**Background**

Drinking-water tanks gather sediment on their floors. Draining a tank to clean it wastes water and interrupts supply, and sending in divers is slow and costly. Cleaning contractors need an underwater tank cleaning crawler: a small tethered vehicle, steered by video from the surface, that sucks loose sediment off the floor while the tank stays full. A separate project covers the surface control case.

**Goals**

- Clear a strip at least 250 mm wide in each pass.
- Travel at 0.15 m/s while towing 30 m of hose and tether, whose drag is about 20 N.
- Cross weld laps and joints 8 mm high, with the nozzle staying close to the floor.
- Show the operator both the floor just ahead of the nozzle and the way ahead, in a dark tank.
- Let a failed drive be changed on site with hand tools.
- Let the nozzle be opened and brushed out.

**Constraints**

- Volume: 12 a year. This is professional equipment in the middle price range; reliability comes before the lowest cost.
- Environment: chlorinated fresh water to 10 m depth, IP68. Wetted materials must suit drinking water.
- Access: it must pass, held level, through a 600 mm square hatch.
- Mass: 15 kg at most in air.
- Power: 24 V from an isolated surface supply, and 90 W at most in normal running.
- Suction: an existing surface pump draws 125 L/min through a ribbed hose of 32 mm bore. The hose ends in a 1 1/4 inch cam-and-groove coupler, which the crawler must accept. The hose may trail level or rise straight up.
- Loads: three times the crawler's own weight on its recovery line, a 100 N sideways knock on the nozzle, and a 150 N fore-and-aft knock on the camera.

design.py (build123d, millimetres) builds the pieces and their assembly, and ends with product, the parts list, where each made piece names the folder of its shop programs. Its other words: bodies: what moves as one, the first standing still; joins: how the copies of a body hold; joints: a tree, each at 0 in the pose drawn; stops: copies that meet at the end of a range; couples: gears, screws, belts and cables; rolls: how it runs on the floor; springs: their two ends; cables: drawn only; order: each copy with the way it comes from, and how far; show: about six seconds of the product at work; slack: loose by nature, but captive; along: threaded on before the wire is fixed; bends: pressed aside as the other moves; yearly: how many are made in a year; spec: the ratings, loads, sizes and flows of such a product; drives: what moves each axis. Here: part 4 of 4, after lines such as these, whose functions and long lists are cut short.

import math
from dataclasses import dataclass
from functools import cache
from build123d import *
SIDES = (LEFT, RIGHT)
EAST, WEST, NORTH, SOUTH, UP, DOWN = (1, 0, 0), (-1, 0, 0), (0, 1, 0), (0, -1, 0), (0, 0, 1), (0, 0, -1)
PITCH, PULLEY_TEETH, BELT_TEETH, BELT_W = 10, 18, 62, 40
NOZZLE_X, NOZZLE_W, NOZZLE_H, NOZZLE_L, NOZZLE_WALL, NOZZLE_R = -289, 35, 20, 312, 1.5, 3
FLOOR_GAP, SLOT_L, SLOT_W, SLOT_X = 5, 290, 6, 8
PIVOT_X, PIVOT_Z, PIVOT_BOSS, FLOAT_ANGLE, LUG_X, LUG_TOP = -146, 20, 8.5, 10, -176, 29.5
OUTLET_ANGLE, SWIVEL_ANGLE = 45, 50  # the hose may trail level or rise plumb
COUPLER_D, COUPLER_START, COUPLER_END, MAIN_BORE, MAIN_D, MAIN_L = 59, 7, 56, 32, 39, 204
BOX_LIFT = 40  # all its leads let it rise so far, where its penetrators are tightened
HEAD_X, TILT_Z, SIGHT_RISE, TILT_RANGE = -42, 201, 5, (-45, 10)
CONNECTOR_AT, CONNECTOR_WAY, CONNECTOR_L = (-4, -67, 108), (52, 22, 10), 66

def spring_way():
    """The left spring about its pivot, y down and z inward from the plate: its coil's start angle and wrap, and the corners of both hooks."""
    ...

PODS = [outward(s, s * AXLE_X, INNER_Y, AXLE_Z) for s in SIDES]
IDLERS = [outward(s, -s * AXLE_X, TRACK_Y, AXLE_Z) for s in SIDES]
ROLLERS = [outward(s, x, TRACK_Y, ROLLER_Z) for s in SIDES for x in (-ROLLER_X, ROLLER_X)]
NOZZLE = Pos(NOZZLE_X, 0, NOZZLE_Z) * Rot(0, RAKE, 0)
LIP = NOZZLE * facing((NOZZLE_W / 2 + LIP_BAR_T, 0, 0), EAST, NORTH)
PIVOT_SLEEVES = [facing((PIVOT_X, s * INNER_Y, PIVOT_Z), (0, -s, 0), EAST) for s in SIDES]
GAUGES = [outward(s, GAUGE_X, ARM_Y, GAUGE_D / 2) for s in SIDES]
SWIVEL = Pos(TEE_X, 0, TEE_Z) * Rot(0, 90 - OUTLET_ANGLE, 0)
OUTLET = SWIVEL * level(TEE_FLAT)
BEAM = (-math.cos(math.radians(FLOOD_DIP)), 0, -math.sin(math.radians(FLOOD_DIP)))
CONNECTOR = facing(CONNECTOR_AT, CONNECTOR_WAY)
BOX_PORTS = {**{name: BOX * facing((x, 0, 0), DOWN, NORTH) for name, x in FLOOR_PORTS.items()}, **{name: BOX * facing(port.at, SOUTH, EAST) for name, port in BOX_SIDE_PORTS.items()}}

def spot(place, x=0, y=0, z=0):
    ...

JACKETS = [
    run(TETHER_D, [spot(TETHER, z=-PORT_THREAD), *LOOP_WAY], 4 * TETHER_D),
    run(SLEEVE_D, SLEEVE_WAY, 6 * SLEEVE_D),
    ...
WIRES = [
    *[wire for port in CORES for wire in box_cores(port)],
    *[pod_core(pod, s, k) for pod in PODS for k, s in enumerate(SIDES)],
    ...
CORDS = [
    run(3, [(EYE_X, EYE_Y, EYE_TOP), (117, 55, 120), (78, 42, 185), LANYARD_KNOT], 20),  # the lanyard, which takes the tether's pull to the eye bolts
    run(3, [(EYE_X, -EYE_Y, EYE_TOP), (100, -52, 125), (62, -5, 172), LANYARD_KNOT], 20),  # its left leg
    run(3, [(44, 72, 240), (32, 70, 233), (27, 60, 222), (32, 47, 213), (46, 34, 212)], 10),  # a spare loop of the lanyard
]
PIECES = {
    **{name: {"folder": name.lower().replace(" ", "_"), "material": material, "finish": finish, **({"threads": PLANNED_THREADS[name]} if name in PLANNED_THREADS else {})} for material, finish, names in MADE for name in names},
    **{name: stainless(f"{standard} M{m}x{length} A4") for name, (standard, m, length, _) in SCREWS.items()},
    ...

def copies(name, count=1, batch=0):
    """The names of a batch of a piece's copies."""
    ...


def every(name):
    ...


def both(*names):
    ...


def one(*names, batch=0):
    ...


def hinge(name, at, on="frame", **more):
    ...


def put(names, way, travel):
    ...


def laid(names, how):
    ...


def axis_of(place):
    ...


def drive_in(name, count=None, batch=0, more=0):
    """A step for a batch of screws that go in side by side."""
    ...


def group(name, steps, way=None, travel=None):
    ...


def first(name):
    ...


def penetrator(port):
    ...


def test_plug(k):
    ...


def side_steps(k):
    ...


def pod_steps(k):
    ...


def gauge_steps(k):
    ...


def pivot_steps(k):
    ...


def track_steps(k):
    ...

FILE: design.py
def lamp_steps(k):
    n, out = k + 1, (0, SIDES[k], 0)
    lamp = [first(f"Lamp block-{n}"), *[put(name, WEST, 18) for name in one("Lamp LED", "Lamp reflector", "Lamp gasket", "Lamp window", "Lamp bezel", batch=k)], put(f"Lamp O-ring-{n}", -Vector(out), 4)]
    clutch = [first("Trunnion-1"), put("Tolerance ring-1", out, 12), put("Tilt hub-1", out, 12)]
    pivot = [put("Idle trunnion-1", out, 6)] if k else group("driven trunnion", clutch, out, 6)
    return [*pivot, drive_in("Trunnion screw", 3, k), put(f"Lead sleeve-{n}", out, 16), *group(f"{NAMES[k]} lamp", lamp, out, 10), drive_in("Lamp screw", 2, k, 8)]


def spring_entry(k):
    plate_tip, *_, arm_tip = ([*spot(PIVOT_SLEEVES[k], p.X, -SIDES[k] * p.Y, p.Z)] for p in spring_way()[2])
    return {"copy": f"{NAMES[k].title()} nozzle spring-1", "from": ["frame", plate_tip], "to": ["nozzle", arm_tip]}


def crawl(ahead):
    """The tracks' angles after so many mm."""
    return {"roll": ahead, **{f"{side} drive": -360 * ahead / (PULLEY_TEETH * PITCH) for side in NAMES}}


NAMES = ("left", "right")
OUTLET_WAY, NOZZLE_UP, NOZZLE_BACK = axis_of(OUTLET), axis_of(NOZZLE), axis_of(LIP)
HEAD_STEPS = [
    first("Camera box-1"), *[put(name, WEST, 8) for name in one("Window O-ring", "Camera window", "Window frame")], drive_in("Window screw"), *lamp_steps(0), *lamp_steps(1), penetrator("camera box"), put("Lid O-ring-1", EAST, 5),
    *group("camera lid", [first("Camera lid-1"), put(both("Camera standoff"), WEST, 6), put(one("Camera module", "Camera socket"), WEST, 10), drive_in("Camera screw", more=20), put("Camera plug-1", EAST, 7), *test_plug(4)], EAST, 68), drive_in("Camera lid screw"),
]
YOKE_STEPS = [
    first("Yoke foot-1"), *[put(copies("Dowel", 2, k), (0, s, 0), 8) for k, s in enumerate(SIDES)],
    *group("idle arm", [first("Idle arm-1"), put("Tilt bush-2", SOUTH, 14)], NORTH, 10), drive_in("Arm screw", 2, 1), *group("camera head", HEAD_STEPS, SOUTH, 32), drive_in("Tilt stop", more=12), put("Thrust washer-1", SOUTH, 30),
    *group("drive arm", [first("Drive arm-1"), put("Tilt bush-1", NORTH, 22), put("Shaft seal-5", NORTH, 10), penetrator("tilt drive"), *test_plug(3)], SOUTH, 32), drive_in("Arm screw", 2, 0),
    *group("tilt motor", [{"put": one("Tilt gearbox", "Tilt motor", "Tilt motor tags", "Tilt motor shaft")}, put("Tilt motor socket-1", DOWN, 8), put("Motor carrier-1", NORTH, 16), drive_in("Tilt motor screw")], SOUTH, 16), drive_in("Carrier screw"),
    put("Tilt motor plug-1", DOWN, 7), put("Cover O-ring-1", SOUTH, 32), put("Tilt cover-1", SOUTH, 32), drive_in("Cover screw"),
]
BOX_STEPS = [first("Junction box-1"), *map(penetrator, BOX_PORTS), put("Tether penetrator-1", EAST, 10), put(copies("Board standoff", 3), UP, 38)]  # held over the deck: each penetrator comes on its unit's lead, those of the floor up through the deck's slot
BOARD_STEPS = [put("Terminal board-1", UP, 25), drive_in("Board screw", more=20), *test_plug(2), put("Junction O-ring-1", UP, 5), put("Junction lid-1", UP, 5), drive_in("Junction lid screw")]  # the leads are plugged in before the lid goes on
FLOOD_STEPS = [first("Flood body-1"), penetrator("floodlight"), *[put(name, BEAM, 32) for name in one("Flood LED", "Flood reflector", "Flood gasket", "Flood window", "Flood bezel")]]
SWIVEL_STEPS = [
    first("Swivel tee-1"), *[put(f"Swivel bush-{k + 1}", (0, s, 0), 12) for k, s in enumerate(SIDES)], put("Adapter O-ring-1", OUTLET_WAY, 5), put("Coupler adapter-1", OUTLET_WAY, 12),
    *[step for k, s in enumerate(SIDES) for step in group(f"{NAMES[k]} cheek", [first(f"Swivel cheek-{k + 1}"), put(f"Hose tail-{k + 1}", (0, s, 0), 32), put(f"Swivel O-ring-{k + 1}", (0, -s, 0), 8), drive_in("Swivel stop", 1, k)], (0, s, 0), 22)],
]
NOZZLE_STEPS = [
    first("Nozzle tube-1"), put("Lip bar-1", NOZZLE_BACK, 5), put(both("Nozzle spigot"), NOZZLE_UP, 5), put(both("Nozzle arm"), NOZZLE_BACK, 5), put(both("Nozzle gusset"), NOZZLE_UP, 10),
    put("Nozzle cap-1", SOUTH, 12), put("Nozzle cap-2", NORTH, 12), drive_in("Nozzle cap screw"),
    put("Nozzle lip-1", -NOZZLE_UP, 24), put("Lip strip-1", -NOZZLE_UP, 18), drive_in("Lip screw"), *gauge_steps(0), *gauge_steps(1),
]
ORDER = [
    *group("left side", side_steps(0)), put(both("Cross member"), NORTH, 10), drive_in("Member screw", 2, 0), *group("right side", side_steps(1), NORTH, 10), drive_in("Member screw", 2, 1),
    *group("nozzle", NOZZLE_STEPS, WEST, 50), *pivot_steps(0), *pivot_steps(1),
    *[step for k, side in enumerate(NAMES) for step in (*group(f"{side} pod", pod_steps(k), DOWN, 65), drive_in("Pod screw", 4, k))],
    *track_steps(0), *track_steps(1),
    *group("deck", [first("Deck-1"), *group("yoke", YOKE_STEPS, UP, 10), drive_in("Foot screw"), put("Flood bracket-1", UP, 10), drive_in("Bracket screw")], UP, 20), drive_in("Deck screw"),
    *group("floodlight", FLOOD_STEPS, UP, 40), drive_in("Flood screw", 1, 0), drive_in("Flood screw", 1, 1), *group("junction box", BOX_STEPS, UP, BOX_LIFT), drive_in("Box screw"), *BOARD_STEPS,
    laid(one("Connector plug", "Connector socket", "Locking sleeve"), "tied"),  # the halves come on their cables, are plugged together and locked
    laid([*both("Spiral wrap"), "Short wrap-1"], "wound"), laid(["Wrap tie-1"], "tied"),
    *group("rear plate", [first("Rear plate-1"), *group("swivel", SWIVEL_STEPS, UP, 30), drive_in("Cheek screw"), put(copies("Cheek nut", 4), DOWN, 10), put(both("Eye bolt"), UP, 17), put(both("Eye washer"), DOWN, 14), put(both("Eye nut"), DOWN, 14)], UP, 20), drive_in("Rear plate screw"),
    put("Ballast plate-1", DOWN, 10), drive_in("Ballast screw"),
    laid([*one("Left hose", "Right hose"), *both("Hose cuff")], "threaded"), laid(copies("Hose clip", 4), "opened"),  # the clips are slid on, the hoses pushed on their barbs and the ears pinched
    laid(both("Hose tie"), "tied"),
    *group("main hose", [first("Coupler-1"), put("Coupler gasket-1", -OUTLET_WAY, 40), put("Main hose-1", OUTLET_WAY, 50), laid(["Main hose clip-1"], "opened")], OUTLET_WAY, 36),
    put("Cam lever-1", SOUTH, 20), put("Cam lever-2", NORTH, 20),  # they come pinned in the coupler and are swung shut
]

product = {
    "name": "Tank cleaning crawler",
    "yearly": 12,
    "pieces": PIECES,
    "bodies": {
        "frame": ["Left inner plate-1"],
        **{f"{side} drive": [*one("Track motor shaft", "Coupling hub", "Coupling screw", "Coupling disc", "Output shaft", "Key", "Pulley hub", "Drive pulley", "Hub washer", "Hub screw", batch=k), *copies("Bearing inner ring", 2, k), *copies("Pulley screw", 3, k)] for k, side in enumerate(NAMES)},
        **{f"{side} idler": [f"Idler-{k + 1}", *copies("Idler bush", 2, k)] for k, side in enumerate(NAMES)},
        **{f"roller {k + 1}": [f"Road roller-{k + 1}", *copies("Roller bush", 2, k)] for k in range(4)},
        "nozzle": [
            *one("Nozzle tube", "Lip bar", "Nozzle lip", "Lip strip"), *every("Lip screw"), *every("Nozzle cap screw"), *copies("Gauge washer", 6),
            *both("Nozzle cap", "Nozzle spigot", "Nozzle arm", "Nozzle gusset", "Pivot bush", "Nozzle stop", "Stop nut", "Axle sleeve", "Gauge axle", "Gauge nut", "Hose cuff", "Hose clip"),
        ],
        **{f"{side} gauge wheel": [f"Gauge wheel-{k + 1}"] for k, side in enumerate(NAMES)},
        "connector": one("Connector plug", "Connector socket", "Locking sleeve"),
        "swivel": [*one("Swivel tee", "Adapter O-ring", "Coupler adapter", "Coupler", "Coupler gasket", "Main hose", "Main hose clip"), *both("Swivel bush", "Cam lever")],
        "camera": [
            *one("Camera box", "Window O-ring", "Camera window", "Window frame", "Lid O-ring", "Camera lid", "Camera module", "Camera socket", "Camera plug"), *one("Plug ring", "Test plug", batch=4), *penetrator("camera box")["put"],
            *one("Tilt motor shaft", "Tilt hub", "Tolerance ring", "Trunnion", "Idle trunnion", "Tilt stop"),
            *both("Camera standoff", "Lamp block", "Lamp O-ring", "Lead sleeve", "Lamp LED", "Lamp reflector", "Lamp gasket", "Lamp window", "Lamp bezel"),
            *[copy for name in ("Trunnion screw", "Window screw", "Camera lid screw", "Camera screw", "Lamp screw") for copy in every(name)],
        ],
    },
    "joins": [
        *[[copy, "Nozzle tube-1", "weld"] for copy in both("Nozzle spigot", "Nozzle arm", "Nozzle gusset")],
        *[[*one("Nozzle gusset", "Nozzle arm", batch=k), "weld"] for k in (0, 1)],
        ["Lip bar-1", "Nozzle tube-1", "weld"],  # all round, so that no crevice is left
        *[[f"Bearing inner ring-{k + 1}", f"Output shaft-{k // 2 + 1}", "press"] for k in range(4)],
        *[[f"Shaft seal-{k + 1}", f"Bearing cap-{k // 2 + 1}", "press"] for k in range(4)],
        *[[f"Idler bush-{k + 1}", f"Idler-{k // 2 + 1}", "press"] for k in range(4)],
        *[[f"Roller bush-{k + 1}", f"Road roller-{k // 2 + 1}", "press"] for k in range(8)],
        *[[*one("Pivot bush", "Nozzle arm", batch=k), "press"] for k in (0, 1)],
        *[[copy, "Swivel tee-1", "press"] for copy in both("Swivel bush")], *[[copy, "Yoke foot-1", "press"] for copy in copies("Dowel", 4)],
        ["Tolerance ring-1", "Trunnion-1", "press"], ["Tilt hub-1", "Tolerance ring-1", "press"],
        *[[*one("Track motor socket", "Track motor", batch=k), "solder"] for k in (0, 1)], ["Tilt motor socket-1", "Tilt motor tags-1", "solder"], ["Camera socket-1", "Camera module-1", "solder"],
        *[[*one(f"{unit} plug", f"{unit} socket", batch=k), "press"] for unit, k in (("Track motor", 0), ("Track motor", 1), ("Tilt motor", 0), ("Camera", 0))],
        ["Shaft seal-5", "Drive arm-1", "press"], ["Tilt bush-1", "Drive arm-1", "press"], ["Tilt bush-2", "Idle arm-1", "press"], *[[copy, "Camera box-1", "press"] for copy in both("Lead sleeve")],
        *[[*one(piece, base, batch=k), "glue"] for piece, base in (("Lamp LED", "Lamp block"), ("Lamp reflector", "Lamp LED")) for k in (0, 1)],
        ["Flood LED-1", "Flood body-1", "glue"], ["Flood reflector-1", "Flood LED-1", "glue"],
        *[[f"{side.title()} hose-1", f"Hose tail-{k + 1}", "press"] for k, side in enumerate(NAMES)],
        *[[f"Hose clip-{k + 3}", f"{side.title()} hose-1", "clamp"] for k, side in enumerate(NAMES)],
        *[[*one("Hose cuff", "Nozzle spigot", batch=k), "press"] for k in (0, 1)], *[[*one("Hose clip", "Hose cuff", batch=k), "clamp"] for k in (0, 1)],
        *[[f"Hose tie-{k + 1}", f"{side.title()} hose-1", "tie"] for k, side in enumerate(NAMES)],
        ["Wrap tie-1", "Spiral wrap-1", "tie"], ["Main hose-1", "Coupler-1", "press"], ["Main hose clip-1", "Main hose-1", "clamp"],
    ],
    "joints": [
        *[hinge(f"{side} drive", pod.position) for side, pod in zip(NAMES, PODS)],
        *[hinge(f"{side} idler", idler.position) for side, idler in zip(NAMES, IDLERS)],
        *[hinge(f"roller {k + 1}", roller.position) for k, roller in enumerate(ROLLERS)],
        hinge("nozzle", (PIVOT_X, 0, PIVOT_Z), range=[-FLOAT_ANGLE, FLOAT_ANGLE], lifted=True, holds_by="load"),  # its springs, its weight and the suction keep its wheels on the floor
        *[hinge(f"{side} gauge wheel", gauge.position, "nozzle") for side, gauge in zip(NAMES, GAUGES)],
        hinge("swivel", SWIVEL.position, range=[-SWIVEL_ANGLE, SWIVEL_ANGLE], holds_by=["Swivel O-ring-1", "Swivel tee-1"]),  # the O-rings hold 0.6 N m, twice its weight; the main hose turns it
        {**hinge("connector", CONNECTOR_AT), "axis": [*axis_of(CONNECTOR)], "slack": True},
        hinge("camera", (HEAD_X, 0, TILT_Z), range=[*TILT_RANGE]),
    ],
    "stops": [
        *[{"joint": "nozzle", "at": s * FLOAT_ANGLE, "between": ["Nozzle stop-1", "Left inner plate-1"]} for s in SIDES],
        *[{"joint": "swivel", "at": s * SWIVEL_ANGLE, "between": ["Swivel tee-1", "Swivel stop-1"]} for s in SIDES],
        *[{"joint": "camera", "at": end, "between": ["Tilt stop-1", "Idle arm-1"]} for end in TILT_RANGE],
    ],
    "couples": [
        *[{"follows": f"{side} idler", "drive": f"{side} drive", "between": one("Idler", "Drive pulley", batch=k), "belt": f"Track belt-{k + 1}"} for k, side in enumerate(NAMES)],
        *[{"follows": f"roller {j + 1}", "drive": f"{side} drive", "between": [f"Road roller-{j + 1}", f"Drive pulley-{k + 1}"], "belt": f"Track belt-{k + 1}"} for k, side in enumerate(NAMES) for j in (2 * k, 2 * k + 1)],
    ],
    "springs": [spring_entry(k) for k in (0, 1)],
    "bends": [[f"{side.title()} hose-1", end] for k, side in enumerate(NAMES) for end in ("Nozzle tube-1", *one("Hose cuff", "Hose clip", "Nozzle spigot", batch=k))],
    "rolls": {"along": [*WEST], "wheels": [[f"{side} gauge wheel", f"Gauge wheel-{k + 1}"] for k, side in enumerate(NAMES)]},
    "drives": [
        *[{"joint": f"{side} drive", "by": one("Track gearbox", "Track motor shaft", batch=k), "rated": 3, "peak": 4.5, "speed": 360} for k, side in enumerate(NAMES)],
        {"joint": "camera", "by": ["Tilt gearbox-1", "Tilt motor shaft-1"], "rated": 1, "peak": 1.5, "speed": 48},
    ],
    # The surface case is left out. It holds the residual-current breaker, the isolated 24 V, 200 W supply with its 8 A fuse,
    # three H-bridges, the lamp dimmer, the monitor and the latching stop button, which cuts the supply and the pump.
    # All that follows comes down the 14-core tether to socket J1 of the terminal board, whose XH plugs bear 3 A and PH plugs 2 A.
    # Only the two track leads have like plugs, so nothing else fits a track's output:
    #   track motors  24 V, 1.6 A each, limited to 2.4 A; an H-bridge each; J2 and J3 (XH 2), 2-core cables to the left and right pod;
    #                 their tether cores are 1 mm2, lose 1.7 V in 30 m and end in 0.34 mm2 tails
    #   tilt motor    24 V, 0.15 A, limited to 0.25 A; the third H-bridge; J4 (PH 2), a 2-core cable to the drive arm
    #   lamps         350 mA from the dimmer, 18 V; floodlight (J5, PH 3) and both head lamps (J6, PH 6) in series
    #   camera        12 V, 0.1 A from step-down regulator U1 on the 24 V pair, which is fused at 0.5 A; J6, a 6-core cable that also brings the video pair back
    #   leak probe    two pins that reach from the board to 1.5 above the box's floor; Q1 pulls the leak core low, and the case sounds an alarm
    # The motors have no brakes or encoders: the bridges short them at rest, the worm holds the camera, and at its stops the
    # current limit and the tolerance ring spare the gears. The left motor is wired the other way round, as its pod faces the right one.
    "cables": JACKETS + WIRES + CORDS,
    "order": ORDER,
    "show": [
        {"light": True, "seconds": 0.4},
        {"move": {"camera": -35}, "seconds": 0.8},
        {"move": {**crawl(300), "swivel": 20}, "seconds": 2, "steady": True},
        {"move": {**crawl(380), "nozzle": 2, "camera": -15}, "seconds": 0.6, "steady": True},
        {"move": {**crawl(460), "nozzle": 0, "swivel": -20}, "seconds": 0.8, "steady": True},
        {"move": {**crawl(220), "swivel": 0, "camera": 0}, "seconds": 1.6},
    ],
    "spec": {
        "grams": 12000,
        "volts": 24,
        "watts": 90,
        "ip": 68,
        "loads": [
            {"on": "Eye bolt-1", "newtons": 350, "way": [*EAST]},  # three times its weight, should it hang nose down from the rear eyes alone
            {"on": "Nozzle tube-1", "newtons": 100, "way": [*NORTH]},  # a knock against a wall
            {"on": "Camera box-1", "newtons": 150, "way": [*EAST]},
            *[{"joint": f"{side} drive", "newton_metres": 4.5} for side in NAMES],
        ],
        "flows": [{"of": "water", "bar": 0.3, "in": [*spot(NOZZLE, SLOT_X, 0, 3 - NOZZLE_H / 2)], "out": [*spot(OUTLET, z=COUPLER_END + MAIN_L - 5)], "bore": 16}],
    },
}
